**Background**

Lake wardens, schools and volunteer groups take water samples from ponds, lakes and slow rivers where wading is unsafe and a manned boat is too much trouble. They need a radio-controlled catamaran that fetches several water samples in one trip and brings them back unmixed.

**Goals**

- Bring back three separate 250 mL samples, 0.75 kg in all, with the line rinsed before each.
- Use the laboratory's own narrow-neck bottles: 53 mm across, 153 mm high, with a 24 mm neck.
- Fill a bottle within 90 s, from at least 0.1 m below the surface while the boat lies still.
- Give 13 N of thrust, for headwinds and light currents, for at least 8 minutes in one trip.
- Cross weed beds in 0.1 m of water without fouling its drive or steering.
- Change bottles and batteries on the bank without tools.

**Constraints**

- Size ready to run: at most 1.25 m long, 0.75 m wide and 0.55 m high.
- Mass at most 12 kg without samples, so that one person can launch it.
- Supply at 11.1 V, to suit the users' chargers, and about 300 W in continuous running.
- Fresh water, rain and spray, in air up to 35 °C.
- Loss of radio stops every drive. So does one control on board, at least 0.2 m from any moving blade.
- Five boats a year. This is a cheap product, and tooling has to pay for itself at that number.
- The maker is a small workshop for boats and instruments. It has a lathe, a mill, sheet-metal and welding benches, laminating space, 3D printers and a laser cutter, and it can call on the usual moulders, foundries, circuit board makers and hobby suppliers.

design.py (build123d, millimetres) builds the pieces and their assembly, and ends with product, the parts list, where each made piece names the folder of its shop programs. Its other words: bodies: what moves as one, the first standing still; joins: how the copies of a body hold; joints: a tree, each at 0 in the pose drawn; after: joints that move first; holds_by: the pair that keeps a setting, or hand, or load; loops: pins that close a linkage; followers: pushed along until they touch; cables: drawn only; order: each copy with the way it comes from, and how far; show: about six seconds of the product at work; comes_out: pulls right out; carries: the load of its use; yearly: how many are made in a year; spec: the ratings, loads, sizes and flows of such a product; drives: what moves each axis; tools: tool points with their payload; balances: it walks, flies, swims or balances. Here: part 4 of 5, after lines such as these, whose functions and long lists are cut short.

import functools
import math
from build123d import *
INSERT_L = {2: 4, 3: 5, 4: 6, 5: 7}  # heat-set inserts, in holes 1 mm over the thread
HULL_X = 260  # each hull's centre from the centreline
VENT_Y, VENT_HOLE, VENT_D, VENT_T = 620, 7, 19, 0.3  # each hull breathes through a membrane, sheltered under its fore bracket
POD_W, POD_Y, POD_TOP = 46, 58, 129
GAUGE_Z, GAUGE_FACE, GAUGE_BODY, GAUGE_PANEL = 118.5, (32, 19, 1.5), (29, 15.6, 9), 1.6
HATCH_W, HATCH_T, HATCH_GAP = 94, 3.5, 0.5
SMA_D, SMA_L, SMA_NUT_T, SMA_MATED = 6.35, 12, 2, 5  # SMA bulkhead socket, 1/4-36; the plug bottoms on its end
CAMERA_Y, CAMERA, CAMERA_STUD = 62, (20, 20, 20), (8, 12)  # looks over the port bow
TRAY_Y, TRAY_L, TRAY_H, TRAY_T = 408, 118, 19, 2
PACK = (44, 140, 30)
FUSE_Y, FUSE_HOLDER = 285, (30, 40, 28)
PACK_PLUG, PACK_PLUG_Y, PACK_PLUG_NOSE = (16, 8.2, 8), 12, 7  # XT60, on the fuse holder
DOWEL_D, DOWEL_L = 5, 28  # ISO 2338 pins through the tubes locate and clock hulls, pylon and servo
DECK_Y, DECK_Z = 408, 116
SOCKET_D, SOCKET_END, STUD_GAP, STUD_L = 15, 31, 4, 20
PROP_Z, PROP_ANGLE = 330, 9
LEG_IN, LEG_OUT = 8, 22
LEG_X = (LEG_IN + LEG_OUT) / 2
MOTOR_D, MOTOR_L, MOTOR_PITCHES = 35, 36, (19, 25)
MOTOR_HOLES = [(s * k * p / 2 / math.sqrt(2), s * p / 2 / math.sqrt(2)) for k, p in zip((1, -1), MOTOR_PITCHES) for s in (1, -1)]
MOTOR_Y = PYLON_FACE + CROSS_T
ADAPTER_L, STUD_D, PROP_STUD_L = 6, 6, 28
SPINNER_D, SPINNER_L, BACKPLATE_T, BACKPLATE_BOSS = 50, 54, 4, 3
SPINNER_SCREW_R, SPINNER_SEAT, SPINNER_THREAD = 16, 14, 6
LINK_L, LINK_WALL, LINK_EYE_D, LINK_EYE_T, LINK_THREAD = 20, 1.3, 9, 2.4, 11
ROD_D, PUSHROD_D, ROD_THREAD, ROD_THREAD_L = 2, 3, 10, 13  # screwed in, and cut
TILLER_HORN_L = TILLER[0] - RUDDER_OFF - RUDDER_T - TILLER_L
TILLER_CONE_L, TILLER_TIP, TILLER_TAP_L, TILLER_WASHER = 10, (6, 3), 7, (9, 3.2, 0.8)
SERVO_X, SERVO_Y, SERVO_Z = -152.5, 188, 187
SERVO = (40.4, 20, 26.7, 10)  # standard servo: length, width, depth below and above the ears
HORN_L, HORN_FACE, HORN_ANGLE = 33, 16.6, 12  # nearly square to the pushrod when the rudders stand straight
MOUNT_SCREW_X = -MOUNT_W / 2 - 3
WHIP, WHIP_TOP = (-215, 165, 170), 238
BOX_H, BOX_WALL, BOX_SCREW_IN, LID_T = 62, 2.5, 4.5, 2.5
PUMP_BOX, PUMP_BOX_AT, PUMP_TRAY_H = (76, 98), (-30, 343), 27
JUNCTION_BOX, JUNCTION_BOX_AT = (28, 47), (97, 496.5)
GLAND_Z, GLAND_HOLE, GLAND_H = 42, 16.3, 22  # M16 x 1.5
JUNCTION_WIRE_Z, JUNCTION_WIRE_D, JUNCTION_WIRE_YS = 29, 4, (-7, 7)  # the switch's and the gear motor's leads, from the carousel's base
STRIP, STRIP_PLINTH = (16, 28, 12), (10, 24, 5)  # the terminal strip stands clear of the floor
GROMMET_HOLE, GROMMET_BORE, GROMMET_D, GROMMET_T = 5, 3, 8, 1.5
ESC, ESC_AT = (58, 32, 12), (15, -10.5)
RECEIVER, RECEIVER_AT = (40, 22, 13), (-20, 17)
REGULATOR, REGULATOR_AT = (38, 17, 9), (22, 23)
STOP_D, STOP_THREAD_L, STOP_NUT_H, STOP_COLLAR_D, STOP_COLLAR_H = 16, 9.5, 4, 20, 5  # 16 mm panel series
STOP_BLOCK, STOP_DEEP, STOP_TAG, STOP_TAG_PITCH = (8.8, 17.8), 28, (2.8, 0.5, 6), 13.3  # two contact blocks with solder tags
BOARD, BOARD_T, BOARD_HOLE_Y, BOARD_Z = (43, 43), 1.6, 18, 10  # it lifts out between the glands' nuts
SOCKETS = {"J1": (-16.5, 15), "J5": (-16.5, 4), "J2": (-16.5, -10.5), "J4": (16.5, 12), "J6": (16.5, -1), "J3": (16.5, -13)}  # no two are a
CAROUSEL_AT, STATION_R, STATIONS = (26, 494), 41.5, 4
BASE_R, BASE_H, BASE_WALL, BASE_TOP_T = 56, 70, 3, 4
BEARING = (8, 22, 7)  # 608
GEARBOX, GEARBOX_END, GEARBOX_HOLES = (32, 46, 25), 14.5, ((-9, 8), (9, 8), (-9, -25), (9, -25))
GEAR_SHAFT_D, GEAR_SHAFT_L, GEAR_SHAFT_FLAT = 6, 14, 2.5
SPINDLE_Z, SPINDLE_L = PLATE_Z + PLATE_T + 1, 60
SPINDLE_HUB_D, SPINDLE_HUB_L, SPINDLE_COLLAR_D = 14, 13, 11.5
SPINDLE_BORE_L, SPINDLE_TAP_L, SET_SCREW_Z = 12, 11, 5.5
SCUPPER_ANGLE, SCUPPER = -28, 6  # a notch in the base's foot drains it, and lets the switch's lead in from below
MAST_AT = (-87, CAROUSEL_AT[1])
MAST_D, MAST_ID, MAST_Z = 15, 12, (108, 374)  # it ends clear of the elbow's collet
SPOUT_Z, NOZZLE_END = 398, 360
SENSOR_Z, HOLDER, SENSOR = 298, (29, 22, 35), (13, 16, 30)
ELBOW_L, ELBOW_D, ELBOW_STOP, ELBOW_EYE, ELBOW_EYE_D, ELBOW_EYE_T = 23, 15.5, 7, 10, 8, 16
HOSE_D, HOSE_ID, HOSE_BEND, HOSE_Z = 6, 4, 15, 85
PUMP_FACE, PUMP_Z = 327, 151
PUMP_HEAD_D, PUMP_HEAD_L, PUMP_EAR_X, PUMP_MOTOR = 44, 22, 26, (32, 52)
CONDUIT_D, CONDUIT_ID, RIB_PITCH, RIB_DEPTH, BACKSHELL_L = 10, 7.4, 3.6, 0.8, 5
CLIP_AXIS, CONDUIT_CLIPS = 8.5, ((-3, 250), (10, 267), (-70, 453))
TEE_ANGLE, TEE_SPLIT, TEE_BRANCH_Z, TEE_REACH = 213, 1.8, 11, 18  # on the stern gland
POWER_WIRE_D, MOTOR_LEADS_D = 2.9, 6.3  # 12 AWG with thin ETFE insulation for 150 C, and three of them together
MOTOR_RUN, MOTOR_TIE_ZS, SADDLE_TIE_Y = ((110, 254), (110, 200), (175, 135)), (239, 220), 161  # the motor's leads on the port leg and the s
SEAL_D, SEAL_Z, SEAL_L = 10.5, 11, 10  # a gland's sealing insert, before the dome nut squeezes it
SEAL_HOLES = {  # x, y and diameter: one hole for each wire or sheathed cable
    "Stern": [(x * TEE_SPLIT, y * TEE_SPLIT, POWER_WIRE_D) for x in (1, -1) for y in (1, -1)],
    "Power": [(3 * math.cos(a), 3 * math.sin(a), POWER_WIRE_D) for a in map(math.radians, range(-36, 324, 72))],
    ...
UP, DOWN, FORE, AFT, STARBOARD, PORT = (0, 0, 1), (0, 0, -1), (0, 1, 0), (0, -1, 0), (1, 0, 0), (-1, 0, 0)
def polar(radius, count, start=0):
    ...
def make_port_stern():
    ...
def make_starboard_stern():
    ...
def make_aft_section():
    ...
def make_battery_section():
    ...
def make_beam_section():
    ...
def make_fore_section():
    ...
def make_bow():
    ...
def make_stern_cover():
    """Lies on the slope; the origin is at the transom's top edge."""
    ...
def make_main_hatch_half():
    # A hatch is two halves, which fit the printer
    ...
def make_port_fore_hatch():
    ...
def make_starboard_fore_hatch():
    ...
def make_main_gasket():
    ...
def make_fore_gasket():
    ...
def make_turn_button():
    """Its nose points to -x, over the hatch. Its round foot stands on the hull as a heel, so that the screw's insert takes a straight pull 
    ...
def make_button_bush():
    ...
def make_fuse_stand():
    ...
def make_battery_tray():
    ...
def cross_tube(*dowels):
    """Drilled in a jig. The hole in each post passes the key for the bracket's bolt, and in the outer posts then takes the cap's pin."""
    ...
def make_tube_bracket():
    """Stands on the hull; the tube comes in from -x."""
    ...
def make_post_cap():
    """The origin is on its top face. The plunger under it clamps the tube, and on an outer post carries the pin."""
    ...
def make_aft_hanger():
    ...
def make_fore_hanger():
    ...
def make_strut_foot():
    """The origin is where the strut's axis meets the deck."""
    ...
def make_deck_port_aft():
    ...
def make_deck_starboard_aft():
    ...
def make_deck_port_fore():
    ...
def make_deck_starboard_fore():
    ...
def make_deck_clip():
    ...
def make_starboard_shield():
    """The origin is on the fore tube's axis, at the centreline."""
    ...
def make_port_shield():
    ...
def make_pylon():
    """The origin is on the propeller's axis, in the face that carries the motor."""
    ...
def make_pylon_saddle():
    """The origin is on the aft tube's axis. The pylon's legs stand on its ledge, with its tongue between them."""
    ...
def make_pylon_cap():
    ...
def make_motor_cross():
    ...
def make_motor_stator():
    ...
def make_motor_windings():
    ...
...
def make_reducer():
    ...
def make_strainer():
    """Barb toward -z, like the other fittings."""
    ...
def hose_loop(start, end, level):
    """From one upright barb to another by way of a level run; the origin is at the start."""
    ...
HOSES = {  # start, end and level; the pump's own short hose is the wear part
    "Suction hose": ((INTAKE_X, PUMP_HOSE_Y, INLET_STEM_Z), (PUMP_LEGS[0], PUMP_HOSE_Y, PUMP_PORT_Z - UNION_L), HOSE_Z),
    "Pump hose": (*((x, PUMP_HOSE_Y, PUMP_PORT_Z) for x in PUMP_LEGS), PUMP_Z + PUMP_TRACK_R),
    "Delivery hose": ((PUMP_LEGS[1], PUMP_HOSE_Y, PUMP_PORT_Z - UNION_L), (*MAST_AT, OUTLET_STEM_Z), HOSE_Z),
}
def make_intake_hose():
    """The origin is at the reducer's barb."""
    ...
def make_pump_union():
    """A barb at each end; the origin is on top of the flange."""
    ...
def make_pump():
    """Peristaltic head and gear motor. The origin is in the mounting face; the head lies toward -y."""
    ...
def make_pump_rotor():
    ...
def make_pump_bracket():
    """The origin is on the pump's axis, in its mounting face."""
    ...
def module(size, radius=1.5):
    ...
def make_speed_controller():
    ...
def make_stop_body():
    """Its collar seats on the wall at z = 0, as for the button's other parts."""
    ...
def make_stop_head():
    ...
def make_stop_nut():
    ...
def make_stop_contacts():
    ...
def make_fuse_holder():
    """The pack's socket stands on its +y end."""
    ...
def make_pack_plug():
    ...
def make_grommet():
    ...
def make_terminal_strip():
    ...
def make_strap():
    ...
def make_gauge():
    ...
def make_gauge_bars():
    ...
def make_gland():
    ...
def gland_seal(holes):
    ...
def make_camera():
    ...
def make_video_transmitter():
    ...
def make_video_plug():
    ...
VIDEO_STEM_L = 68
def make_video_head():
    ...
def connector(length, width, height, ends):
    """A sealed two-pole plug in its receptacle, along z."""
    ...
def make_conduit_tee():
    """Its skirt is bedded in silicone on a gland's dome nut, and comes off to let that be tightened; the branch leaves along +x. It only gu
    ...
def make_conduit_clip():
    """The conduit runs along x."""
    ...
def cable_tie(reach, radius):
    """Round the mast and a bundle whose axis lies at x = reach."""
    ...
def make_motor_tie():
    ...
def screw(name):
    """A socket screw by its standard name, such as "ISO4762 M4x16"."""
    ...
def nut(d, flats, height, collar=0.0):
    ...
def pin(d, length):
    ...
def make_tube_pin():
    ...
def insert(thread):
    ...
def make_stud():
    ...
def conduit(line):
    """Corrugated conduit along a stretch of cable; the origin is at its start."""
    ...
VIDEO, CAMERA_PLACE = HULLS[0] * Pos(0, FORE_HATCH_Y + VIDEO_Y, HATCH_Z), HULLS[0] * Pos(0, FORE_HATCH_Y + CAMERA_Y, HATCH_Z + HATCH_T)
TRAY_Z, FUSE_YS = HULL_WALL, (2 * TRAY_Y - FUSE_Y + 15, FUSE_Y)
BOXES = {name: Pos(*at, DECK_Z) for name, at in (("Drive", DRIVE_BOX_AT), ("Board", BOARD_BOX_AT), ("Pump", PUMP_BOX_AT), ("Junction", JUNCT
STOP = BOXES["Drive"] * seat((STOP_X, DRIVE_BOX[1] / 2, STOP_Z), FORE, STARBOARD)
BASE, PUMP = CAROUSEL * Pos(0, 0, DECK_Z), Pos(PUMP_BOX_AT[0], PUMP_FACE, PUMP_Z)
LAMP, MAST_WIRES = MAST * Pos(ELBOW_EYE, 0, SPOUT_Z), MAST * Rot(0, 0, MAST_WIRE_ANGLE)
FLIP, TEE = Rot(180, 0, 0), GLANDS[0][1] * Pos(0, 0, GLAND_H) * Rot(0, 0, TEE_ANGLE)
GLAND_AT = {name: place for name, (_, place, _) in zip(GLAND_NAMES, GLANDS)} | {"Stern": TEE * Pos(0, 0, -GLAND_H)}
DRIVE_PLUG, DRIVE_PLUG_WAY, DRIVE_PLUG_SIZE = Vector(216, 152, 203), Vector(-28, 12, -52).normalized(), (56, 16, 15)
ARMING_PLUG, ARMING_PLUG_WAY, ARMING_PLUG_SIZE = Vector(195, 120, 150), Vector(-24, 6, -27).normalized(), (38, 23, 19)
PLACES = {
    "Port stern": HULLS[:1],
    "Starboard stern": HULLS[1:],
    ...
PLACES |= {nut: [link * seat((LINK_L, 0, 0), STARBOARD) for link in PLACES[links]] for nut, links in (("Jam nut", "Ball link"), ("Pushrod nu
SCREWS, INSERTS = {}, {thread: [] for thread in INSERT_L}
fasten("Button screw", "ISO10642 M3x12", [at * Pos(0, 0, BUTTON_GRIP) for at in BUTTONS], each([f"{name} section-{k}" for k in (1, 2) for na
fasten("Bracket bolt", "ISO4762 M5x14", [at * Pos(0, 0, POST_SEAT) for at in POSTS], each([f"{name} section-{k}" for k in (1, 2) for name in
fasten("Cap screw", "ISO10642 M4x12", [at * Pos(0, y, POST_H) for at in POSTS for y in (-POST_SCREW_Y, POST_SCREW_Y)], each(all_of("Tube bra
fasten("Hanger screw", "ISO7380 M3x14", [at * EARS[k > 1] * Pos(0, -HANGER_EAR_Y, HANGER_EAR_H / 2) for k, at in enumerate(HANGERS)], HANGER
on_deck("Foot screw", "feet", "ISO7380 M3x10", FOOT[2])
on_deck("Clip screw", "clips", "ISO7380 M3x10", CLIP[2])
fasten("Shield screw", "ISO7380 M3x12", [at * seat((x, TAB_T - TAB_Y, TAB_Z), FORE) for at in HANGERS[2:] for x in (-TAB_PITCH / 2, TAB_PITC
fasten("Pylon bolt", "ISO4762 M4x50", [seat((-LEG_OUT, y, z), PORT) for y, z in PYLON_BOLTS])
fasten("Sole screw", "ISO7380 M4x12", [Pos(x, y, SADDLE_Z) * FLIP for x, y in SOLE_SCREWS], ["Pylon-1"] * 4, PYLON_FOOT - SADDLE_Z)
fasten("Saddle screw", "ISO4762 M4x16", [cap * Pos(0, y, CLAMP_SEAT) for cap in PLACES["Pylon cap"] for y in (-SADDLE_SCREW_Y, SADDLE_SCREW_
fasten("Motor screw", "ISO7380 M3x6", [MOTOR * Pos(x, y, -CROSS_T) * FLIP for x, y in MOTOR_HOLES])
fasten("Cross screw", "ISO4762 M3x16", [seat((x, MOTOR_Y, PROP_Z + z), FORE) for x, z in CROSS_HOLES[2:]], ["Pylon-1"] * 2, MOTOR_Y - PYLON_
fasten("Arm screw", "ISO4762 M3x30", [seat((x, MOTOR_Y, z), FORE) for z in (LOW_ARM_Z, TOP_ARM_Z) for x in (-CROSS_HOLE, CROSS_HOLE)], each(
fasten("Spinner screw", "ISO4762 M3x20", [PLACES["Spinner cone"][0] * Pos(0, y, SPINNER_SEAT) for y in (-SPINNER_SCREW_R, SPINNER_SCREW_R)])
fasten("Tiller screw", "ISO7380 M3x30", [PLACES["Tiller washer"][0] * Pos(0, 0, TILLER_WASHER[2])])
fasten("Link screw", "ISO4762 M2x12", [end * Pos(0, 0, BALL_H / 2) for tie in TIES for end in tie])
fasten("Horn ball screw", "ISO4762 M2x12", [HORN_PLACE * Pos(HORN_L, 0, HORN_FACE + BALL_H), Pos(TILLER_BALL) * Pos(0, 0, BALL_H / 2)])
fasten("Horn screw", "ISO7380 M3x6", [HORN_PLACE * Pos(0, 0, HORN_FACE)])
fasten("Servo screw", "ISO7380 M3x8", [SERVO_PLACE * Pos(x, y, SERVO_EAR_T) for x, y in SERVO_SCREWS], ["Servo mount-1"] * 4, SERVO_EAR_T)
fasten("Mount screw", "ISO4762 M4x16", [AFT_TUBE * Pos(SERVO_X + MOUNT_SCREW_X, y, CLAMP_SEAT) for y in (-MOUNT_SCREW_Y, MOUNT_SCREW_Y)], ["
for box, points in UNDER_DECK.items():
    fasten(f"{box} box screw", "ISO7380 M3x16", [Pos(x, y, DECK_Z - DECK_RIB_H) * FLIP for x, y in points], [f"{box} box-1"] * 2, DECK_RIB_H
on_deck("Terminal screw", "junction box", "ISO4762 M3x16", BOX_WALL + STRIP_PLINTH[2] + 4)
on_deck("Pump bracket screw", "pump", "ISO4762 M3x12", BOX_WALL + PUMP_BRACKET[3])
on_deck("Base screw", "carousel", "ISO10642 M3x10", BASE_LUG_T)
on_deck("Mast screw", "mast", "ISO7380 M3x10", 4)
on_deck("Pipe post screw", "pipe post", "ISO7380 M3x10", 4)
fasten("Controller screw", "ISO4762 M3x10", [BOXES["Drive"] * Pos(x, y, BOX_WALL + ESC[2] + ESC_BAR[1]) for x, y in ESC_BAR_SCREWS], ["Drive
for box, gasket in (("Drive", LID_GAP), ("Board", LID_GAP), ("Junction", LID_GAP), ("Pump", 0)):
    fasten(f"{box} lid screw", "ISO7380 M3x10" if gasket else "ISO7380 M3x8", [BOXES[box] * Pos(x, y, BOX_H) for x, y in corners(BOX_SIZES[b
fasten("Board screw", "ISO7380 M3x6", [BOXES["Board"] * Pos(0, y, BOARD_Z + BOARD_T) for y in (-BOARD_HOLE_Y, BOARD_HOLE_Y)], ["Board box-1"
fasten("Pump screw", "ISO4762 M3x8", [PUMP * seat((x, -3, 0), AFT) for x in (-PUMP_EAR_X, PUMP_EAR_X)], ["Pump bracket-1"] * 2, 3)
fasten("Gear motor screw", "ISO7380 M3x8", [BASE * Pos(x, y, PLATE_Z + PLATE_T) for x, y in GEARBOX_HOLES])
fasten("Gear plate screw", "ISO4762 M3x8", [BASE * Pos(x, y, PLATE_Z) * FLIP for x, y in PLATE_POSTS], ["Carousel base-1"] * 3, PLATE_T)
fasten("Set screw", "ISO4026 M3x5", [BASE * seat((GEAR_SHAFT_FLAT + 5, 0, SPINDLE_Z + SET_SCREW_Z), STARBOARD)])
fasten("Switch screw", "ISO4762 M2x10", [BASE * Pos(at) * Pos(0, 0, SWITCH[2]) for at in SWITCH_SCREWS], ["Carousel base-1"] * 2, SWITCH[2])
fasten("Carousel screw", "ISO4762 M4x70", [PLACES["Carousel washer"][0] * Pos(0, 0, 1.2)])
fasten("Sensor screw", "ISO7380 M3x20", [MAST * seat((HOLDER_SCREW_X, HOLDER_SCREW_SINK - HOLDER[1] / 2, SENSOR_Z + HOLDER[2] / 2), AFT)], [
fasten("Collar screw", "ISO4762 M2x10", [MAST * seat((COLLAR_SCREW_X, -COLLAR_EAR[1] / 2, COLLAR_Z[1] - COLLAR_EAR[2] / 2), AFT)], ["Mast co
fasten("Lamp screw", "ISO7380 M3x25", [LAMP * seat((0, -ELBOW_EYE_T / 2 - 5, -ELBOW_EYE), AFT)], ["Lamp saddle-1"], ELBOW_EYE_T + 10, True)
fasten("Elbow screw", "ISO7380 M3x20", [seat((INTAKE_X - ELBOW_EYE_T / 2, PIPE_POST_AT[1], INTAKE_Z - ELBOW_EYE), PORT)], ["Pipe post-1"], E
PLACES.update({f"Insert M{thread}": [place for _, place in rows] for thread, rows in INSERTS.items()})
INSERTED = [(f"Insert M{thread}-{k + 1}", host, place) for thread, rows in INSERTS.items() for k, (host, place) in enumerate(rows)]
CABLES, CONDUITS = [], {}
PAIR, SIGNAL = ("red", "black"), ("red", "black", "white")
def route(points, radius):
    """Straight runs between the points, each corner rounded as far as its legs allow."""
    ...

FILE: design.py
def cable(d, *points, colour="black", cores=(), sleeve=None, seal=None):
    """cores: the colours of loose wires that fill the diameter together. sleeve: a conduit's name, and the points near which it starts and ends.
    seal: a gland's name, and the holes of its insert that the loose wires spread into."""
    edges = route(points, 45)
    marks = [(edge, t) for edge in edges if edge.length > 2 or edge is edges[0] for t in ((0, 0.5) if edge.geom_type == GeomType.CIRCLE and edge.length > 6 else (0,))] + [(edges[-1], 1)]
    frames = []
    for edge, t in marks:
        across, way = (frames[-1].x_dir, frames[-1].z_dir) if frames else (Plane(edge @ t, z_dir=edge % t).x_dir, edge % t)
        frames.append(Plane(edge @ t, across - (way + edge % t) * (across.dot(edge % t) / (1 + way.dot(edge % t))), edge % t))
    wire = round(d / (1 + 1 / math.sin(math.pi / len(cores))), 1) if cores else d
    lay, before, after = polar((d - wire) / 2, len(cores) or 1), frames, []
    spread = [[] for _ in lay]
    if seal:
        gland, holes = Plane(GLAND_AT[seal[0]]), [SEAL_HOLES[seal[0]][k][:2] for k in seal[1:]]
        near = min(frames, key=lambda frame: (frame.origin - gland.from_local_coords((0, 0, SEAL_Z))).length)
        sense = 1 if near.z_dir.dot(gland.z_dir) > 0 else -1
        cut = frames.index(near) + ((gland.to_local_coords(near.origin).Z - SEAL_Z) * sense < 0)
        before, after = frames[:cut], frames[cut:]
        spread = [[(gland.from_local_coords((x, y, z)), gland.z_dir * sense) for z in (SEAL_Z, SEAL_Z + SEAL_L)[::sense]] for x, y in holes[::sense]]
        first = near.to_local_coords(spread[0][0][0])
        lay = polar((d - wire) / 2, len(cores), math.degrees(math.atan2(first.Y, first.X)))
    for colour, at, held in zip(cores or [colour], lay, spread):
        free = lambda some: [(point, frame.z_dir) for frame in some for point in [frame.from_local_coords(at)] if all((point - p).length > 2 * wire for p, _ in held)]
        through = [["boat", [round(v, 2) for v in point], [round(v, 4) for v in way]] for point, way in (*free(before), *held, *free(after))]
        CABLES.append({"d": wire, "finish": f"{colour} rubber", "through": through})
    if sleeve:
        name, *ends = sleeve
        path = Wire(edges)
        first, last = (path.param_at_point(path.closest_points(Vector(end))[0]) for end in ends)
        CONDUITS[name], PLACES[name] = (path, first, last), [Pos(path @ first)]


def beside(points, *offset):
    return [Vector(p) + Vector(offset) for p in points]


def through_gland(name, x, y, outside, inside):
    """A straight run through a gland, off its axis by x and y, from so far outside its cap to so far inside its thread."""
    return [(GLAND_AT[name] * Pos(x, y, z)).position for z in (GLAND_H + outside, GLAND_H, -6, -8 - inside)]


def through_seal(name, hole, outside, inside):
    return through_gland(name, *SEAL_HOLES[name][hole][:2], outside, inside)


def through_clip(k, way):
    return [Vector(*CONDUIT_CLIPS[k], DECK_Z + CLIP_AXIS) + Vector(way) * x for x in (-6, 6)]


def into_backshell(mouth, way, run):
    return [mouth + way * x for x in (-run, -1, BACKSHELL_L)]


def on_mast(reach, aside, *heights):
    return [(MAST_WIRES * Pos(MAST_D / 2 + reach, aside, z)).position for z in heights]


def socket(name):
    """Down into a socket on the sampler board."""
    return [(BOXES["Board"] * Pos(*SOCKETS[name], BOARD_Z + BOARD_T + z)).position for z in (13, 0)]


FUSE_LEAD_Z = TRAY_Z + TRAY_H + 20
FUSE_TOP, FUSE_ENDS = TRAY_Z + TRAY_H + FUSE_HOLDER[2], [(y - FUSE_HOLDER[1] / 2, y + FUSE_HOLDER[1] / 2) for y in FUSE_YS]
ESC_TOP, RECEIVER_TOP, REGULATOR_TOP = (DECK_Z + BOX_WALL + unit[2] for unit in (ESC, RECEIVER, REGULATOR))
STRIP_TOP, WIRE_Z = DECK_Z + BOX_WALL + STRIP_PLINTH[2] + STRIP[2], DECK_Z + JUNCTION_WIRE_Z

# In each hull: pack to its plug on the fuse holder, and fuse holder to gauge.
for x, fuse_y, way in ((-HULL_X, FUSE_YS[0], 1), (HULL_X, FUSE_YS[1], -1)):
    end, plug = TRAY_Y + way * PACK[1] / 2, fuse_y - way * PACK_PLUG_Y
    for lead, colour in ((x + way * 3.6, "red"), (x - way * 3.6, "black")):
        cable(4.2, (lead, end, 47), (lead, end + way * 13, 47), (lead, end + way * 13, 88), (lead, plug, 88), (lead, plug, FUSE_TOP + 2 * PACK_PLUG[2]), colour=colour)
    y = fuse_y + way * 14
    cable(2.4, (x + 11, y, FUSE_TOP), (x + 11, y, 74), (x + 12, 200, 74), (x, 90, 84), (x, 75.2, GAUGE_Z), (x, POD_Y + GAUGE_BODY[2], GAUGE_Z), cores=PAIR)

# Drive rail: two wires each for the arming loop and the feed, and three to the motor, which are tied to saddle and pylon.
BRANCH_WAY = (TEE * Pos(1, 0)).position - TEE.position
BRANCH = into_backshell((TEE * Pos(TEE_REACH, 0, TEE_BRANCH_Z)).position, -BRANCH_WAY, 22)[::-1]
RISE = into_backshell((TEE * Pos(-TEE_SPLIT, 0, TEE_BRANCH_Z + 2 * BACKSHELL_L)).position, Vector(DOWN), 12)[::-1]
ARMING, FEED = into_backshell(ARMING_PLUG, ARMING_PLUG_WAY, 16), into_backshell(DRIVE_PLUG, DRIVE_PLUG_WAY, 14)
for side, holes, colours, run, sleeve in ((1, (0, 1), ["red"] * 2, [*BRANCH, *ARMING], ("Arming conduit", BRANCH[0], ARMING[-1])),
                                          (-1, (2, 3), PAIR, [*RISE, (243, 152, 216), *FEED], ("Drive conduit", RISE[0], FEED[-1]))):
    stem = [(TEE * Pos(side * TEE_SPLIT, 0, z)).position for z in (-80, -GLAND_H - 8, 0, TEE_BRANCH_Z)]
    cable(2 * POWER_WIRE_D, (HULL_X - 4 * side, FUSE_ENDS[1][0], FUSE_LEAD_Z), (HULL_X - 4 * side, 230, FUSE_LEAD_Z), *stem, *run, cores=colours, sleeve=sleeve, seal=("Stern", *holes))
SUPPLY = into_backshell(DRIVE_PLUG + DRIVE_PLUG_WAY * DRIVE_PLUG_SIZE[0], -DRIVE_PLUG_WAY, 24)[::-1]
cable(2 * POWER_WIRE_D, *SUPPLY, (168, 215, 134), *through_gland("Power", 2.9, 0, 26, 9), (154, 338, 150), (154, 338, ESC_TOP),
      cores=PAIR, sleeve=("Supply conduit", SUPPLY[0], (148, 263, 155)), seal=("Power", 0, 1))
LEADS_X = -LEG_OUT - MOTOR_LEADS_D / 2
cable(MOTOR_LEADS_D, (106, 331, ESC_TOP), (106, 331, 158), (128, 328, 158), *through_gland("Power", -1.9, 0, 27, 13)[::-1], (42, 252, 146), (16, 250, DECK_Z + CLIP_AXIS), *through_clip(0, PORT),
      (-33, 250, DECK_Z + CLIP_AXIS), *((LEADS_X, y, z) for y, z in MOTOR_RUN[::-1]), (LEADS_X - 1, 128, 272), (0, 122, 288), (0, MOTOR_Y + 2.5, 300), (0, MOTOR_Y + 2.5, PROP_Z - MOTOR_D / 2),
      cores=["black"] * 3, sleeve=("Motor conduit", (135, 265, 158), (-28, 205, 131)), seal=("Power", 2, 3, 4))

# Fore hatches: the system rail to the board and the video transmitter, and the drive pack's voltage to the receiver.
FORE_LOOP = [(228, 638, 221), (183, 601, 193), (160, 590, 123), (160, 460, 123)]
PORT_LOOP = [(-x, y, z) for x, y, z in FORE_LOOP]
cable(3, (-HULL_X, FUSE_ENDS[0][1], FUSE_LEAD_Z), (-HULL_X, 600, FUSE_LEAD_Z), *through_gland("Port", 0, 0, 32, 40)[::-1], *PORT_LOOP, *through_seal("Mast", 0, 28, 8), *socket("J1"),
      sleeve=("Port conduit", through_gland("Port", 0, 0, -8, 0)[0], (-173, 597, 168)))
cable(2.4, (-HULL_X - 5, FUSE_ENDS[0][1], FUSE_LEAD_Z), (-HULL_X - 5, 600, FUSE_LEAD_Z), (-HULL_X - 20, 700, 60), *((VIDEO * Pos(0, 0, z)).position for z in (-46, -9)), cores=PAIR)
cable(2.4, *((CAMERA_PLACE * Pos(0, 0, z)).position for z in (-CAMERA_STUD[1], -28 - HATCH_T)), *((VIDEO * Pos(0, 10, z)).position for z in (-28, -9)), cores=SIGNAL)
cable(3, (HULL_X - 11, 272, FUSE_TOP), (HULL_X - 11, 272, 72), (HULL_X - 11, 620, 72), *through_gland("Starboard", 0, 0, 32, 40)[::-1], *FORE_LOOP, *through_seal("Meter", 0, 28, 9),
      (126, 360, 141), (116, 360, 141), (84, 360, 141), (84, 360, RECEIVER_TOP), sleeve=("Starboard conduit", through_gland("Starboard", 0, 0, -8, 0)[0], (173, 597, 168)))

# Radio: receiver to regulator, speed controller, servo, whip and, up the trunk, the board.
# The red core is taken out of the speed controller's lead, so that the regulator alone feeds the receiver.
cable(2.6, (131, 365, REGULATOR_TOP), (131, 365, 140), (93, 365, 140), (93, 365, RECEIVER_TOP), cores=PAIR)
cable(2, (106, 340, ESC_TOP), (106, 340, 137), (94, 354, 137), (94, 354, RECEIVER_TOP), cores=("black", "white"))
TRUNK = [(-125, 266, 152), (-70, 258, 152), (-22, 267, DECK_Z + CLIP_AXIS), *through_clip(1, STARBOARD), (40, 267, DECK_Z + CLIP_AXIS), (56, 261, 131)]
cable(2.2, *socket("J2")[::-1], *through_seal("Trunk", 0, 16, 7)[::-1], *TRUNK, *through_seal("Radio", 0, 20, 8), (92, 347, 141), (142, 357, 140), (142, 357, REGULATOR_TOP),
      sleeve=("Trunk conduit", (-141, 271, 155), (54, 263, 130)))
cable(2, *beside(socket("J2"), 0, 2.5, 0)[::-1], *through_seal("Trunk", 1, 16, 9.5)[::-1], *beside(TRUNK, 0, 0, 2.3), *through_seal("Radio", 1, 20, 8), (88, 352, 142), (88, 352, RECEIVER_TOP))
AFT_RUN = [(-186, 176, 140), (-168, 225, 134), (-158, 272, 120), (-60, 282, 119), (44, 281, 119), (48, 274, 119), (62, 256, 119)]
cable(2.6, (SERVO_X - SERVO[2], 182, SERVO_Z), (-188, 182, SERVO_Z), (-186, 176, 170), *AFT_RUN, *through_seal("Radio", 2, 27, 8), (82, 335, 126), (82, 347, 126))
cable(1.4, (*WHIP[:2], WHIP[2] - 10), (*WHIP[:2], 146), *beside(AFT_RUN, 0, -2, -1), *through_seal("Radio", 3, 29, 8), (88, 335, 126), (88, 347, 126))

# Stop: the port contact closes a pair from the board, the starboard one the speed controller's on/off lead.
STOP_TAGS = [[(STOP * Pos(x * (STOP_BLOCK[0] + STOP_TAG[0]) / 2, y * STOP_TAG_PITCH / 2, 1.5 - STOP_DEEP - STOP_TAG[2])).position for y in (1, -1)] for x in (-1, 1)]
for k, (tag, colour) in enumerate(zip(STOP_TAGS[0][::-1], ("white", "black"))):
    cable(1.2, *beside(socket("J2"), 0, 4.25 + 2 * k, 0)[::-1], *through_seal("Trunk", 4 + k, 16, 6)[::-1], *beside(TRUNK, 0, 1.3 * k - 0.65, -2), *through_seal("Radio", 4 + k, 20, 8),
          (90, 336, tag.Z), tag - (8, 0, 0), tag, colour=colour)
for tag, x in zip(STOP_TAGS[1], (131, 135)):
    cable(1.2, tag, (x, tag.Y, tag.Z), (x, tag.Y, ESC_TOP), colour="white")

# Sampler: pump, level sensor, lamp, and through the terminal strip the gear motor and the index switch.
PUMP_LOOP = [(-145, 238, 167), (-60, 238, 176), *(through_gland("Pump", 0, 0, run, 0)[0] for run in (18, 1, -14)), (-46.3, 300.1, 157.7), (-57, 310, 163), (-57, 345, 166)]
for k, (tag, colour) in enumerate(((-9, "red"), (9, "black"))):
    x, tip = PUMP_BOX_AT[0] + tag, PUMP_FACE + PUMP_MOTOR[1] + 2.5
    cable(1.4, *beside(socket("J3"), 0, 5 * k - 2.5, 0)[::-1], *through_seal("Trunk", 2 + k, 22, 5.5 + k)[::-1], *beside(PUMP_LOOP, 0.6 * k, 0, 1.3 * k),
          (-54, tip, 166 + 1.6 * k), (x, tip, 164), (x, tip, PUMP_Z + 0.25), colour=colour, sleeve=None if k else ("Pump conduit", (-156, 277, 158), through_gland("Pump", 0, 0, -8, 0)[0]))
MAST_RUN = [*on_mast(CONDUIT_D / 2, 0, 186, 176, 160, 142), (-118, 440, 146)]
cable(2, *beside([(0, 0, HOLDER[2] - SENSOR[2]), (0, 0, -12)], MAST_AT[0] + HOLDER[0] - SENSOR[0] / 2, MAST_AT[1], SENSOR_Z), *on_mast(1.05, 1, 270, 262, 222, 205), *MAST_RUN, *through_seal("Mast", 1, 18, 13), *socket("J5"),
      sleeve=("Mast conduit", MAST_RUN[1], (-144, 421, 158)))
cable(1.6, *beside([(ELBOW_EYE - 1.5, 0, 10), (-11.2, 0, 10), (-11.2, 0, -2), (-11.2, 0, -32), (-8.6, 0, -42), (-8.6, 0, -57), (-12.2, 0, -63), (-12.2, 0, -104), (-9, -9, -112), (1, -10.5, -120)], *MAST_AT, SPOUT_Z),
      *on_mast(0.85, -0.9, 269, 262, 222, 205), *beside(MAST_RUN, -1.5, -1.1, 0.5),
      *through_seal("Mast", 2, 18, 13), *socket("J6"))
cable(3, (JUNCTION_BOX_AT[0], 485, STRIP_TOP), (JUNCTION_BOX_AT[0], 485, WIRE_Z), (JUNCTION_BOX_AT[0], 445, WIRE_Z), (70, 404, 122), (-15, 404, 122), (-48, 453, DECK_Z + CLIP_AXIS), *through_clip(2, PORT),
      (-100, 453, DECK_Z + CLIP_AXIS), (-140, 440, 126), *through_seal("Mast", 3, 11, 8),
      *socket("J4"), sleeve=("Carousel conduit", (-30, 420, 123), (-140, 427, 138)))
SWITCH_WIRE_Y, MOTOR_WIRE_Y = (JUNCTION_BOX_AT[1] + y for y in JUNCTION_WIRE_YS)
for k, (side, colour) in enumerate(zip((-1, 1), PAIR)):  # the pair is plugged in its grommet with silicone
    x, y, pole = CAROUSEL_AT[0] + 8 * side, MOTOR_WIRE_Y + 0.75 * side, MOTOR_WIRE_Y + 3.5 * side
    cable(1.4, (x, 428.5, 134.9), (x, 428.5, 147), (x + 3, 436, 153 - 2 * k), (41, 446, 147 - 2 * k), (56 - 2 * k, 466, 138), (52 - 2 * k, y, 132), (66, y, WIRE_Z), (80, y, WIRE_Z), (91, y, WIRE_Z),
          (102.5, pole, WIRE_Z), (102.5, pole, STRIP_TOP), colour=colour)
# The switch's lead runs over the base's edge and down its wall; the scupper is the foot of its drip loop.
DRIP_LOOP = [(BASE * Rot(0, 0, SCUPPER_ANGLE) * Pos(r, 0, z)).position for r, z in ((BASE_R + 14, SWITCH_LEAD.Z), (BASE_R + 14, 2), (BASE_R - 20, 2))]
cable(GROMMET_BORE, *beside([SWITCH_LEAD, SWITCH_LEAD + (9, 0, 0)], *BASE.position), *DRIP_LOOP, (60, SWITCH_WIRE_Y, WIRE_Z), (76, SWITCH_WIRE_Y, WIRE_Z), (102.5, SWITCH_WIRE_Y, WIRE_Z), (102.5, SWITCH_WIRE_Y, STRIP_TOP))


def copies(name, piece):
    return [place * piece for place in PLACES[name]]


if __name__ == "__main__":
    assembly = Compound(children=[
        *copies("Port stern", make_port_stern()),  # Port stern
        *copies("Starboard stern", make_starboard_stern()),  # Starboard stern
        *copies("Aft section", make_aft_section()),  # Aft section
        *copies("Battery section", make_battery_section()),  # Battery section
        *copies("Beam section", make_beam_section()),  # Beam section
        *copies("Fore section", make_fore_section()),  # Fore section
        *copies("Bow", make_bow()),  # Bow
        *copies("Stern cover", make_stern_cover()),  # Stern cover
        *copies("Gauge", make_gauge()),  # Gauge
        *copies("Gauge bars", make_gauge_bars()),  # Gauge bars
        *copies("Main hatch half", make_main_hatch_half()),  # Main hatch half
        *copies("Port fore hatch", make_port_fore_hatch()),  # Port fore hatch
        *copies("Starboard fore hatch", make_starboard_fore_hatch()),  # Starboard fore hatch
        *copies("Main gasket", make_main_gasket()),  # Main gasket
        *copies("Fore gasket", make_fore_gasket()),  # Fore gasket
        *copies("Turn button", make_turn_button()),  # Turn button
        *copies("Button bush", make_button_bush()),  # Button bush
        *copies("Hull vent", pin(VENT_D, VENT_T)),  # Hull vent
        *copies("Battery tray", make_battery_tray()),  # Battery tray
        *copies("Battery", module(PACK, 4)),  # Battery
        *copies("Battery strap", make_strap()),  # Battery strap
        *copies("Fuse stand", make_fuse_stand()),  # Fuse stand
        *copies("System fuse", make_fuse_holder()),  # System fuse
        *copies("Drive fuse", make_fuse_holder()),  # Drive fuse
        *copies("Pack plug", make_pack_plug()),  # Pack plug
        *copies("Video transmitter", make_video_transmitter()),  # Video transmitter
        *copies("Video socket nut", nut(SMA_D, 8, SMA_NUT_T)),  # Video socket nut
        *copies("Camera", make_camera()),  # Camera
        *copies("Camera nut", nut(8, 13, 4)),  # Camera nut
        *copies("Video antenna plug", make_video_plug()),  # Video antenna plug
        *copies("Video antenna stem", pin(3.6, VIDEO_STEM_L)),  # Video antenna stem
        *copies("Video antenna head", make_video_head()),  # Video antenna head
        *copies("Gland", make_gland()),  # Gland
        *copies("Gland nut", nut(16, 22, 4.5)),  # Gland nut
        *copies("Stern seal", gland_seal(SEAL_HOLES["Stern"])),  # Stern seal
        *copies("Power seal", gland_seal(SEAL_HOLES["Power"])),  # Power seal
        *copies("Radio seal", gland_seal(SEAL_HOLES["Radio"])),  # Radio seal
        *copies("Meter seal", gland_seal(SEAL_HOLES["Meter"])),  # Meter seal
        *copies("Trunk seal", gland_seal(SEAL_HOLES["Trunk"])),  # Trunk seal
        *copies("Mast seal", gland_seal(SEAL_HOLES["Mast"])),  # Mast seal
        *copies("Tube bracket", make_tube_bracket()),  # Tube bracket
        *copies("Post cap", make_post_cap()),  # Post cap
        *copies("Cross tube", cross_tube(LEG_X, SERVO_X + MOUNT_SCREW_X)),  # Cross tube
        *copies("Fore cross tube", cross_tube()),  # Fore cross tube
        *copies("Tube pin", make_tube_pin()),  # Tube pin
        *copies("Aft hanger", make_aft_hanger()),  # Aft hanger
        *copies("Fore hanger", make_fore_hanger()),  # Fore hanger
        *copies("Strut stud", make_stud()),  # Strut stud
        *copies("Strut foot", make_strut_foot()),  # Strut foot
        *copies("Deck port aft", make_deck_port_aft()),  # Deck port aft
        *copies("Deck port fore", make_deck_port_fore()),  # Deck port fore
        *copies("Deck starboard aft", make_deck_starboard_aft()),  # Deck starboard aft
        *copies("Deck starboard fore", make_deck_starboard_fore()),  # Deck starboard fore
        *copies("Deck clip", make_deck_clip()),  # Deck clip
        *copies("Port shield", make_port_shield()),  # Port shield
        *copies("Starboard shield", make_starboard_shield()),  # Starboard shield
        *copies("Pylon", make_pylon()),  # Pylon
        *copies("Pylon saddle", make_pylon_saddle()),  # Pylon saddle
        *copies("Pylon cap", make_pylon_cap()),  # Pylon cap
        *copies("Pylon nut", nut(4, 7, 3.2, 1.8)),  # Pylon nut
        *copies("Motor cross", make_motor_cross()),  # Motor cross
        *copies("Motor stator", make_motor_stator()),  # Motor stator
        *copies("Motor windings", make_motor_windings()),  # Motor windings
        *copies("Motor bell", make_motor_bell()),  # Motor bell
        *copies("Spinner plate", make_spinner_plate()),  # Spinner plate
        *copies("Propeller", make_propeller()),  # Propeller
        *copies("Propeller washer", tube(12, 6.4, 1.6)),  # Propeller washer
        *copies("Propeller nut", nut(6, 10, 5.2, 1.8)),  # Propeller nut
        *copies("Spinner cone", make_spinner_cone()),  # Spinner cone
        *copies("Rudder arm", make_rudder_arm()),  # Rudder arm
        *copies("Port rudder", make_port_rudder()),  # Port rudder
        *copies("Starboard rudder", make_starboard_rudder()),  # Starboard rudder
        *copies("Hinge pin", make_hinge_pin()),  # Hinge pin
        *copies("Tiller post", make_tiller_post()),  # Tiller post
        *copies("Tiller horn", make_tiller_horn()),  # Tiller horn
        *copies("Tiller washer", tube(*TILLER_WASHER)),  # Tiller washer
        *copies("Tie rod", make_tie_rod()),  # Tie rod
        *copies("Pushrod", make_pushrod()),  # Pushrod
        *copies("Ball link", ball_link(ROD_D)),  # Ball link
        *copies("Link ball", make_link_ball()),  # Link ball
        *copies("Pushrod link", ball_link(PUSHROD_D)),  # Pushrod link
        *copies("Pushrod ball", make_link_ball()),  # Pushrod ball
        *copies("Link nut", nut(2, 4, 1.6, 0.6)),  # Link nut
        *copies("Horn nut", nut(2, 4, 1.6, 0.6)),  # Horn nut
        *copies("Servo case", make_servo_case()),  # Servo case
        *copies("Servo output", make_servo_output()),  # Servo output
        *copies("Servo horn", make_servo_horn()),  # Servo horn
        *copies("Servo mount", make_servo_mount()),  # Servo mount
        *copies("Servo cap", make_servo_cap()),  # Servo cap
        *copies("Whip antenna", make_whip()),  # Whip antenna
        *copies("Drive box", make_drive_box()),  # Drive box
        *copies("Board box", make_board_box()),  # Board box
        *copies("Pump box", make_pump_box()),  # Pump box
        *copies("Junction box", make_junction_box()),  # Junction box
        *copies("Drive lid", make_drive_lid()),  # Drive lid
        *copies("Board lid", make_board_lid()),  # Board lid
        *copies("Pump lid", make_pump_lid()),  # Pump lid
        *copies("Junction lid", make_junction_lid()),  # Junction lid
        *copies("Drive gasket", make_drive_gasket()),  # Drive gasket
        *copies("Board gasket", make_board_gasket()),  # Board gasket
        *copies("Junction gasket", make_junction_gasket()),  # Junction gasket
        *copies("Pump tray", make_pump_tray()),  # Pump tray
        *copies("Speed controller", make_speed_controller()),  # Speed controller
        *copies("Controller bar", make_controller_bar()),  # Controller bar
        *copies("Receiver", module(RECEIVER)),  # Receiver
        *copies("Regulator", module(REGULATOR)),  # Regulator
        *copies("Stop button body", make_stop_body()),  # Stop button body
        *copies("Stop button head", make_stop_head()),  # Stop button head
        *copies("Stop button nut", make_stop_nut()),  # Stop button nut
        *copies("Stop button contacts", make_stop_contacts()),  # Stop button contacts
        *copies("Sampler board", make_sampler_board()),  # Sampler board
        *copies("Terminal strip", make_terminal_strip()),  # Terminal strip
        *copies("Grommet", make_grommet()),  # Grommet
        *copies("Drive connector", connector(*DRIVE_PLUG_SIZE, ends=2)),  # Drive connector
        *copies("Arming plug", connector(*ARMING_PLUG_SIZE, ends=1)),  # Arming plug
        *copies("Conduit tee", make_conduit_tee()),  # Conduit tee
        *copies("Conduit clip", make_conduit_clip()),  # Conduit clip
        *copies("Conduit tie", cable_tie((MAST_D + CONDUIT_D) / 2, CONDUIT_D / 2)),  # Conduit tie
        *copies("Lead tie", cable_tie(MAST_D / 2 + 1, 2.2)),  # Lead tie
        *copies("Motor tie", make_motor_tie()),  # Motor tie
        *copies("Carousel base", make_carousel_base()),  # Carousel base
        *copies("Gear plate", make_gear_plate()),  # Gear plate
        *copies("Gear motor", make_gear_motor()),  # Gear motor
        *copies("Gear motor shaft", make_gear_motor_shaft()),  # Gear motor shaft
        *copies("Spindle", make_spindle()),  # Spindle
        *copies("Bearing inner ring", tube(12.5, BEARING[0], BEARING[2])),  # Bearing inner ring
        *copies("Bearing outer ring", tube(BEARING[1], 12.6, BEARING[2])),  # Bearing outer ring
        *copies("Bearing spacer", make_bearing_spacer()),  # Bearing spacer
        *copies("Index cam", make_index_cam()),  # Index cam
        *copies("Index switch", make_switch_case()),  # Index switch
        *copies("Index switch lever", make_switch_lever()),  # Index switch lever
        *copies("Platter", make_platter()),  # Platter
        *copies("Ring plate", make_ring_plate()),  # Ring plate
        *copies("Carousel washer", tube(16, 4.3, 1.2)),  # Carousel washer
        *copies("Sample bottle", bottle(bottom=True)),  # Sample bottle
        *copies("Purge bottle", bottle(bottom=False)),  # Purge bottle
        *copies("Purge band", make_purge_band()),  # Purge band
        *copies("Mast foot", make_mast_foot()),  # Mast foot
        *copies("Mast", tube(MAST_D, MAST_ID, MAST_Z[1] - MAST_Z[0])),  # Mast
        *copies("Mast collar", make_mast_collar()),  # Mast collar
        *copies("Sensor holder", make_sensor_holder()),  # Sensor holder
        *copies("Level sensor", module(SENSOR, 1)),  # Level sensor
        *copies("Level sensor plate", make_sensor_plate()),  # Level sensor plate
        *copies("Elbow", make_elbow()),  # Elbow
        *copies("Spout arm", make_spout_arm()),  # Spout arm
        *copies("Nozzle", make_nozzle()),  # Nozzle
        *copies("Lamp saddle", make_lamp_saddle()),  # Lamp saddle
        *copies("Lamp", make_lamp()),  # Lamp
        *copies("Lamp dome", make_lamp_dome()),  # Lamp dome
        *copies("Pipe post", make_pipe_post()),  # Pipe post
        *copies("Intake pipe", make_intake_pipe()),  # Intake pipe
        *copies("Intake riser", make_intake_riser()),  # Intake riser
        *copies("Reducer", make_reducer()),  # Reducer

        *copies("Intake hose", make_intake_hose()),  # Intake hose
        *copies("Strainer", make_strainer()),  # Strainer
        *copies("Hose stem", make_hose_stem()),  # Hose stem
        *copies("Pump hose", hose_loop(*HOSES["Pump hose"])),  # Pump hose
        *copies("Suction hose", hose_loop(*HOSES["Suction hose"])),  # Suction hose
        *copies("Delivery hose", hose_loop(*HOSES["Delivery hose"])),  # Delivery hose
        *copies("Pump union", make_pump_union()),  # Pump union
        *copies("Pump", make_pump()),  # Pump
        *copies("Pump rotor", make_pump_rotor()),  # Pump rotor
        *copies("Pump bracket", make_pump_bracket()),  # Pump bracket
        *copies("Jam nut", nut(2, 4, 1)),  # Jam nut
        *copies("Pushrod nut", nut(3, 5.5, 1.5)),  # Pushrod nut
        *copies("Button screw", screw(SCREWS["Button screw"])),  # Button screw
        *copies("Bracket bolt", screw(SCREWS["Bracket bolt"])),  # Bracket bolt
        *copies("Cap screw", screw(SCREWS["Cap screw"])),  # Cap screw
        *copies("Hanger screw", screw(SCREWS["Hanger screw"])),  # Hanger screw
        *copies("Foot screw", screw(SCREWS["Foot screw"])),  # Foot screw
        *copies("Clip screw", screw(SCREWS["Clip screw"])),  # Clip screw
        *copies("Shield screw", screw(SCREWS["Shield screw"])),  # Shield screw
        *copies("Pylon bolt", screw(SCREWS["Pylon bolt"])),  # Pylon bolt
        *copies("Saddle screw", screw(SCREWS["Saddle screw"])),  # Saddle screw
        *copies("Motor screw", screw(SCREWS["Motor screw"])),  # Motor screw
        *copies("Cross screw", screw(SCREWS["Cross screw"])),  # Cross screw
        *copies("Arm screw", screw(SCREWS["Arm screw"])),  # Arm screw
        *copies("Spinner screw", screw(SCREWS["Spinner screw"])),  # Spinner screw
        *copies("Tiller screw", screw(SCREWS["Tiller screw"])),  # Tiller screw
        *copies("Link screw", screw(SCREWS["Link screw"])),  # Link screw
        *copies("Horn ball screw", screw(SCREWS["Horn ball screw"])),  # Horn ball screw
        *copies("Horn screw", screw(SCREWS["Horn screw"])),  # Horn screw
        *copies("Servo screw", screw(SCREWS["Servo screw"])),  # Servo screw
        *copies("Mount screw", screw(SCREWS["Mount screw"])),  # Mount screw
        *copies("Drive box screw", screw(SCREWS["Drive box screw"])),  # Drive box screw
        *copies("Board box screw", screw(SCREWS["Board box screw"])),  # Board box screw
        *copies("Terminal screw", screw(SCREWS["Terminal screw"])),  # Terminal screw
        *copies("Pump bracket screw", screw(SCREWS["Pump bracket screw"])),  # Pump bracket screw
        *copies("Base screw", screw(SCREWS["Base screw"])),  # Base screw
        *copies("Mast screw", screw(SCREWS["Mast screw"])),  # Mast screw
        *copies("Pipe post screw", screw(SCREWS["Pipe post screw"])),  # Pipe post screw
        *copies("Drive lid screw", screw(SCREWS["Drive lid screw"])),  # Drive lid screw
        *copies("Board lid screw", screw(SCREWS["Board lid screw"])),  # Board lid screw
        *copies("Junction lid screw", screw(SCREWS["Junction lid screw"])),  # Junction lid screw
        *copies("Pump lid screw", screw(SCREWS["Pump lid screw"])),  # Pump lid screw
        *copies("Board screw", screw(SCREWS["Board screw"])),  # Board screw
        *copies("Pump screw", screw(SCREWS["Pump screw"])),  # Pump screw
        *copies("Gear motor screw", screw(SCREWS["Gear motor screw"])),  # Gear motor screw
        *copies("Gear plate screw", screw(SCREWS["Gear plate screw"])),  # Gear plate screw
        *copies("Set screw", screw(SCREWS["Set screw"])),  # Set screw
        *copies("Switch screw", screw(SCREWS["Switch screw"])),  # Switch screw
        *copies("Carousel screw", screw(SCREWS["Carousel screw"])),  # Carousel screw
        *copies("Sensor screw", screw(SCREWS["Sensor screw"])),  # Sensor screw
        *copies("Collar screw", screw(SCREWS["Collar screw"])),  # Collar screw
        *copies("Lamp screw", screw(SCREWS["Lamp screw"])),  # Lamp screw
        *copies("Elbow screw", screw(SCREWS["Elbow screw"])),  # Elbow screw
        *copies("Sole screw", screw(SCREWS["Sole screw"])),  # Sole screw
        *copies("Controller screw", screw(SCREWS["Controller screw"])),  # Controller screw
        *copies("Insert M2", insert(2)),  # Insert M2
        *copies("Insert M3", insert(3)),  # Insert M3
        *copies("Insert M4", insert(4)),  # Insert M4
        *copies("Insert M5", insert(5)),  # Insert M5
        *copies("Arming conduit", conduit(CONDUITS["Arming conduit"])),  # Arming conduit
        *copies("Drive conduit", conduit(CONDUITS["Drive conduit"])),  # Drive conduit
        *copies("Supply conduit", conduit(CONDUITS["Supply conduit"])),  # Supply conduit
        *copies("Motor conduit", conduit(CONDUITS["Motor conduit"])),  # Motor conduit
        *copies("Port conduit", conduit(CONDUITS["Port conduit"])),  # Port conduit
        *copies("Starboard conduit", conduit(CONDUITS["Starboard conduit"])),  # Starboard conduit
        *copies("Trunk conduit", conduit(CONDUITS["Trunk conduit"])),  # Trunk conduit
        *copies("Pump conduit", conduit(CONDUITS["Pump conduit"])),  # Pump conduit
        *copies("Mast conduit", conduit(CONDUITS["Mast conduit"])),  # Mast conduit
        *copies("Carousel conduit", conduit(CONDUITS["Carousel conduit"])),  # Carousel conduit
    ])

# ================================================================ the product
WHITE, BLACK, PINK, GREY = "white plastic", "black plastic", "#f0308e plastic", "light grey plastic"
STEEL = "stainless steel"


def made(finish, *names, material="PETG"):
    return {name: {"folder": name.lower().replace(" ", "_"), "material": material, "finish": finish} for name in names}


def bought(name, material, finish, grams, **more):
    return {"bought": name, "material": material, "finish": finish, "grams": grams, **more}


def thread(male, d, pitch, start, end):
    return {"male": male, "d": d, "pitch": pitch, "from": list(start), "to": list(end)}


OUTRUNNER = "brushless outrunner motor 3536, 910 KV, 11.1 V 38 A, with 6 mm propeller adapter"
HOBBY_SERVO = "hobby servo standard 60 g, digital, waterproof, 180 deg, 2 N m, 6 V"
WORM_MOTOR = "worm gear motor 12 V 4 W, 10 rpm, 1 N m, 46 x 32 gearbox, 6 mm D shaft"
PERISTALTIC = "peristaltic pump with gear motor 12 V 6 W, 300 rpm, three rollers, for 4 x 6 hose, with two barbed unions"
MICROSWITCH = "subminiature microswitch with lever, roller, 20 x 10, gold contacts 0.1 A, sealed IP67, with potted two-core lead"
GAUGE, VIDEO_ANTENNA = "battery bar gauge 3S 12 V 0.1 W, sealed", "video antenna 5.8 GHz, mushroom, SMA"
STOP_BUTTON = "emergency stop button 16 mm, 30 mm head, twist release, 2 NC, IP65"
LEVEL_SENSOR = "infrared water sensor 1450 nm, diffuse, 5 V 0.1 W, potted, reads through a translucent bottle at 5 to 30 mm"
BALL_LINK, PUSHROD_LINK = "ball link M2 with 5.8 mm ball", "ball link M3 with 5.8 mm ball for an M2 screw"
PIECES = {
    **made(WHITE, "Port stern", "Starboard stern", "Aft section", "Battery section", "Beam section", "Fore section", "Bow", "Stern cover", "Battery tray", "Fuse stand"),
    **made(PINK, "Main hatch half", "Port fore hatch", "Starboard fore hatch", "Turn button", "Port rudder", "Starboard rudder", "Tiller post", "Purge band"),
    **made(BLACK, "Tube bracket", "Post cap", "Aft hanger", "Fore hanger", "Strut foot", "Deck port aft", "Deck starboard aft", "Deck port fore", "Deck starboard fore", "Deck clip",
           "Port shield", "Starboard shield", "Pylon saddle", "Pylon cap", "Rudder arm", "Servo mount", "Servo cap", "Drive box", "Board box", "Junction box", "Pump tray", "Pump box",
           "Drive lid", "Board lid", "Junction lid", "Pump lid", "Pump bracket", "Carousel base", "Index cam", "Platter", "Ring plate", "Mast foot", "Mast collar", "Sensor holder",
           "Controller bar"),
    **made(BLACK, "Pylon", material="ASA"),  # it bears the motor's heat
    **made(GREY, "Lamp saddle", "Pipe post"),
    **made("black foam", "Main gasket", "Fore gasket", "Drive gasket", "Board gasket", "Junction gasket", material="foam"),
    **made("aluminium", "Motor cross", "Gear plate", material="aluminium 5052-H32"),
    **made(STEEL, "Hinge pin", "Tie rod", "Pushrod", material="stainless steel 316"),
    **made(STEEL, "Spindle", "Bearing spacer", "Button bush", material="stainless steel 303"),
    **made(BLACK, "Intake riser", "Intake pipe", "Spout arm", "Nozzle", material="HDPE"),
    **made("green", "Sampler board", material="FR4"),
    "Cross tube": bought("carbon fibre tube 22 x 18, cut to 624, with six cross holes", "carbon fibre", "#1c1c1e plastic", 122),
    "Fore cross tube": bought("carbon fibre tube 22 x 18, cut to 624, with four cross holes", "carbon fibre", "#1c1c1e plastic", 122),
    "Mast": bought(f"carbon fibre tube 15 x 12, cut to {MAST_Z[1] - MAST_Z[0]}", "carbon fibre", "#1c1c1e plastic", 26),
    "Battery": bought("lithium polymer pack 3S 11.1 V 5000 mAh 30C, with protection board and thermistor", "lithium polymer", "#2a3f8f plastic", 390),
    "Battery strap": bought("hook and loop battery strap 16 x 200", "nylon webbing", "black fabric", 3, flexible=True),
    "Hull vent": bought("self-adhesive breather vent 19 mm, waterproof membrane on polyester, IP67, 1.5 L/min at 7 kPa", "PET", WHITE, 0.1),
    "Drive fuse": bought("sealed two-way blade fuse holder with 40 A and 1 A fuses, two-pole terminals and XT60 socket", "PA6", BLACK, 38),
    "System fuse": bought("sealed two-way blade fuse holder with 5 A and 1 A fuses, two-pole terminals and XT60 socket", "PA6", BLACK, 36),
    "Pack plug": bought("XT60 plug, two poles, 60 A", "PA6", "#e8c020 plastic", 4),
    "Gauge": bought(GAUGE, "ABS", BLACK, 6),
    "Gauge bars": bought(GAUGE, "PC", "#8fe4ff plastic", 0.2),
    "Video transmitter": bought("video transmitter 5.8 GHz 12 V 1 W with 5 V camera output, SMA bulkhead socket with sealing ring", "aluminium", "aluminium", 14, threads=[thread(True, SMA_D, 0.706, (0, 0, 0), (0, 0, SMA_L))]),
    "Video socket nut": bought("SMA bulkhead nut 1/4-36", "brass", "brass", 0.4, threads=[thread(False, SMA_D, 0.706, (0, 0, 0), (0, 0, SMA_NUT_T))]),
    "Camera": bought("sealed miniature video camera 5 V 0.5 W, on an M8 stud with sealing ring", "ABS", BLACK, 14, threads=[thread(True, CAMERA_STUD[0], 1.25, (0, 0, 0), (0, 0, -CAMERA_STUD[1]))]),
    "Video antenna plug": bought(VIDEO_ANTENNA, "brass", "brass", 3, threads=[thread(False, SMA_D, 0.706, (0, 0, 0), (0, 0, SMA_MATED))]),
    "Video antenna stem": bought(VIDEO_ANTENNA, "copper", "#c01820 plastic", 3),
    "Video antenna head": bought(VIDEO_ANTENNA, "ABS", BLACK, 6),
    "Gland": bought("black nylon cable gland M16 x 1.5 with sealing ring, 5 to 10 mm", "PA6", BLACK, 6.4, threads=[thread(True, 16, 1.5, (0, 0, 0), (0, 0, -8))]),
    "Gland nut": bought("gland locknut M16 x 1.5, nylon", "PA6", BLACK, 1.3, threads=[thread(False, 16, 1.5, (0, 0, 0), (0, 0, 4.5))]),
    **{f"{name} seal": bought("sealing insert for an M16 gland, holes " + ", ".join(f"{d:g}" for _, _, d in holes), "rubber EPDM", "black rubber", 0.7) for name, holes in SEAL_HOLES.items()},
    "Motor stator": bought(OUTRUNNER, "aluminium 7075", "black anodised", 18, threads=[thread(False, 3, 0.5, (x, y, 0), (x, y, 5)) for x, y in MOTOR_HOLES]),
    "Motor windings": bought(OUTRUNNER, "copper on silicon steel", "copper", 52),
    "Motor bell": bought(OUTRUNNER, "aluminium and steel", "black anodised", 55, threads=[thread(True, STUD_D, 1, (0, 0, MOTOR_L + ADAPTER_L + 8), (0, 0, MOTOR_L + ADAPTER_L + PROP_STUD_L))]),
    "Propeller": bought("air propeller 11 x 7, two blades", "PA6-GF30", BLACK, 22),
    "Spinner plate": bought("spinner backplate 50 mm", "PA6", WHITE, 9, threads=[thread(False, 3, 0.5, (0, y, BACKPLATE_T - SPINNER_THREAD), (0, y, BACKPLATE_T)) for y in (-SPINNER_SCREW_R, SPINNER_SCREW_R)]),
    "Spinner cone": bought("spinner cone 50 mm, two blades", "PA6", WHITE, 13),
    "Servo case": bought(HOBBY_SERVO, "PA6-GF30", BLACK, 58.8),
    "Servo output": bought(HOBBY_SERVO, "brass", "brass", 1.2, threads=[thread(False, 3, 0.5, (0, 0, SERVO[3] + 5.4), (0, 0, SERVO[3] - 0.6))]),
    "Servo horn": bought("servo arm 25 teeth, 33 mm, aluminium", "aluminium 6061", "black anodised", 3, threads=[thread(False, 2, 0.4, (HORN_L, 0, HORN_FACE), (HORN_L, 0, HORN_FACE - 3))]),
    "Ball link": bought(BALL_LINK, "PA6", BLACK, 0.4, threads=[thread(False, ROD_D, 0.4, (LINK_L, 0, 0), (LINK_L - LINK_THREAD, 0, 0))]),
    "Link ball": bought(BALL_LINK, STEEL, STEEL, 0.7),
    "Pushrod link": bought(PUSHROD_LINK, "PA6", BLACK, 0.5, threads=[thread(False, PUSHROD_D, 0.5, (LINK_L, 0, 0), (LINK_L - LINK_THREAD, 0, 0))]),
    "Pushrod ball": bought(PUSHROD_LINK, STEEL, STEEL, 0.7),
    "Tiller horn": bought("conical control horn M3, aluminium, with flat tip", "aluminium 6061", "aluminium", 2.4,
                          threads=[thread(False, 3, 0.5, (0, 0, 0), (0, 0, TILLER_TAP_L)), thread(False, 2, 0.4, *((side * TILLER_TIP[1] / 2, 0, TILLER_HORN_L) for side in (1, -1)))]),
    "Tiller washer": bought("penny washer M3, 9 x 0.8, stainless", "stainless steel 304", STEEL, 0.35),
    "Whip antenna": bought("whip antenna 2.4 GHz with coaxial lead", "PA6", BLACK, 4),
    "Speed controller": bought("brushless speed controller 60 A, 2 to 4S, reversing, potted, with heat sink and on/off lead", "aluminium", "#b02020 anodised", 62),
    "Receiver": bought("radio receiver 2.4 GHz, six channels, 6 V 0.3 W, with failsafe and voltage telemetry", "ABS", "dark grey plastic", 14),
    "Regulator": bought("step-down regulator 12 V to 6 V 5 A, potted", "epoxy", "#2a3f8f plastic", 14),
    "Stop button body": bought(STOP_BUTTON, "PA6", BLACK, 5, threads=[thread(True, STOP_D, 1, (0, 0, -STOP_THREAD_L), (0, 0, -0.5))]),
    "Stop button head": bought(STOP_BUTTON, "PA6", "red plastic", 6),
    "Stop button nut": bought(STOP_BUTTON, "PA6", GREY, 1.5, threads=[thread(False, STOP_D, 1, (0, 0, -BOX_WALL - STOP_NUT_H), (0, 0, -BOX_WALL))]),
    "Stop button contacts": bought(STOP_BUTTON, "PA6", GREY, 5),
    "Terminal strip": bought("terminal strip, four poles, 6 A", "PA6", WHITE, 9),
    "Drive connector": bought("sealed two-pole connector pair 40 A, with backshells", "PA6", BLACK, 22),
    "Arming plug": bought("sealed two-pole socket 40 A with backshell and removable arming plug", "PA6", "grey plastic", 18),
    "Gear motor": bought(WORM_MOTOR, "zinc alloy", "zinc alloy", 147, threads=[thread(False, 3, 0.5, (x, y, 0), (x, y, -6)) for x, y in GEARBOX_HOLES]),
    "Gear motor shaft": bought(WORM_MOTOR, "steel", "steel", 8.6),
    "Bearing inner ring": {"bought": "BEARING 608", "material": "stainless steel 420", "finish": STEEL},
    "Bearing outer ring": {"bought": "BEARING 608", "material": "stainless steel 420", "finish": STEEL},
    "Index switch": bought(MICROSWITCH, "PBT", BLACK, 2.4),
    "Index switch lever": bought(MICROSWITCH, "stainless steel 301", STEEL, 0.25),
    "Sample bottle": bought("narrow-neck sample bottle 250 mL", "HDPE", "#f2f0ee plastic", 21),
    "Purge bottle": bought("narrow-neck sample bottle 250 mL, base cut out", "HDPE", "#f2f0ee plastic", 20),
    "Level sensor": bought(LEVEL_SENSOR, "ABS", WHITE, 8),
    "Level sensor plate": bought(LEVEL_SENSOR, "ABS", BLACK, 3),
    "Lamp": {"bought": "LED 5", "finish": "#60e060 plastic"},
    "Lamp dome": bought("lamp dome 21 mm", "PC", "clear", 1.1),
    "Elbow": bought("push-fit union elbow, 10 mm pipe, with fixing eye", "acetal (POM)", GREY, 9),
    "Reducer": bought("push-fit reducer, 10 mm pipe to 4 mm barb", "acetal (POM)", WHITE, 5),
    "Hose stem": bought("push-fit stem 10 mm with 4 mm barb", "acetal (POM)", GREY, 1.6),
    "Strainer": bought("weighted suction strainer with 4 mm barb", "stainless steel 316", STEEL, 13),
    **{name: bought("silicone hose 4 x 6", "silicone", "clear", grams, tube=HOSE_D) for name, grams in (("Intake hose", 3.8), ("Suction hose", 2.2), ("Delivery hose", 8.7))},
    "Pump hose": bought("silicone pump hose 4 x 6", "silicone", "clear", 1.6, tube=HOSE_D),
    "Pump": bought(PERISTALTIC, "PP and steel", "#3060b0 plastic", 190),
    "Pump rotor": bought(PERISTALTIC, "acetal (POM)", WHITE, 10),
    "Pump union": bought(PERISTALTIC, "PP", WHITE, 0.5),
    "Grommet": bought("rubber grommet for a 5 mm hole, 5 x 3, 1.5 mm panel", "rubber", "black rubber", 0.19, flexible=True),
    "Conduit tee": bought("hinged tee for 10 mm conduit, with a skirt for an M16 gland", "PA6", BLACK, 2),
    "Conduit clip": bought("self-adhesive clip for 10 mm conduit", "PA6", BLACK, 0.6),
    **{name: bought("black nylon cable tie, 2.5 mm", "PA6", BLACK, 0.2, flexible=True) for name in ("Conduit tie", "Lead tie", "Motor tie")},
    "Strut stud": {"bought": f"ROD M5x{STUD_L}", "material": "stainless steel 304", "finish": STEEL},
    **{name: {"bought": standard, "material": "stainless steel 304", "finish": STEEL} for name, standard in
       {**SCREWS, "Pylon nut": "ISO10511 M4", "Link nut": "ISO10511 M2", "Horn nut": "ISO10511 M2", "Jam nut": "ISO4035 M2", "Pushrod nut": "ISO4035 M3", "Camera nut": "ISO4035 M8",
        "Tube pin": f"ISO2338 {DOWEL_D}x{DOWEL_L}", "Propeller nut": "ISO7040 M6", "Propeller washer": "ISO7089 M6"}.items()},
    "Carousel washer": bought("penny washer M4, 16 x 1.2, stainless", "stainless steel 304", STEEL, 1.8),
    **{f"Insert M{size}": {"bought": f"INSERT M{size}x{length}"} for size, length in INSERT_L.items()},
    **{name: bought("corrugated cable conduit 10 mm", "PP", BLACK, round(0.02 * (last - first) * path.length, 1), flexible=True) for name, (path, first, last) in CONDUITS.items()},
}
PIECES["Purge band"]["flexible"] = True
PIECES["Spindle"]["threads"] = [thread(False, 4, 0.7, (0, 0, SPINDLE_L), (0, 0, SPINDLE_L - SPINDLE_TAP_L)), thread(False, 3, 0.5, (SPINDLE_HUB_D / 2, 0, SET_SCREW_Z), (GEAR_SHAFT_D / 2, 0, SET_SCREW_Z))]
for rod, rod_d, rod_pitch, rod_length in (("Tie rod", ROD_D, 0.4, TIE_ROD_L), ("Pushrod", PUSHROD_D, 0.5, PUSHROD_L)):
    PIECES[rod]["threads"] = [thread(True, rod_d, rod_pitch, (0, 0, z), (0, 0, z + ROD_THREAD_L)) for z in (0, rod_length - ROD_THREAD_L)]


def numbers(name, *which):
    return [f"{name}-{k}" for k in which]


def inserts_in(*hosts):
    return [name for name, host, _ in INSERTED if host in hosts]
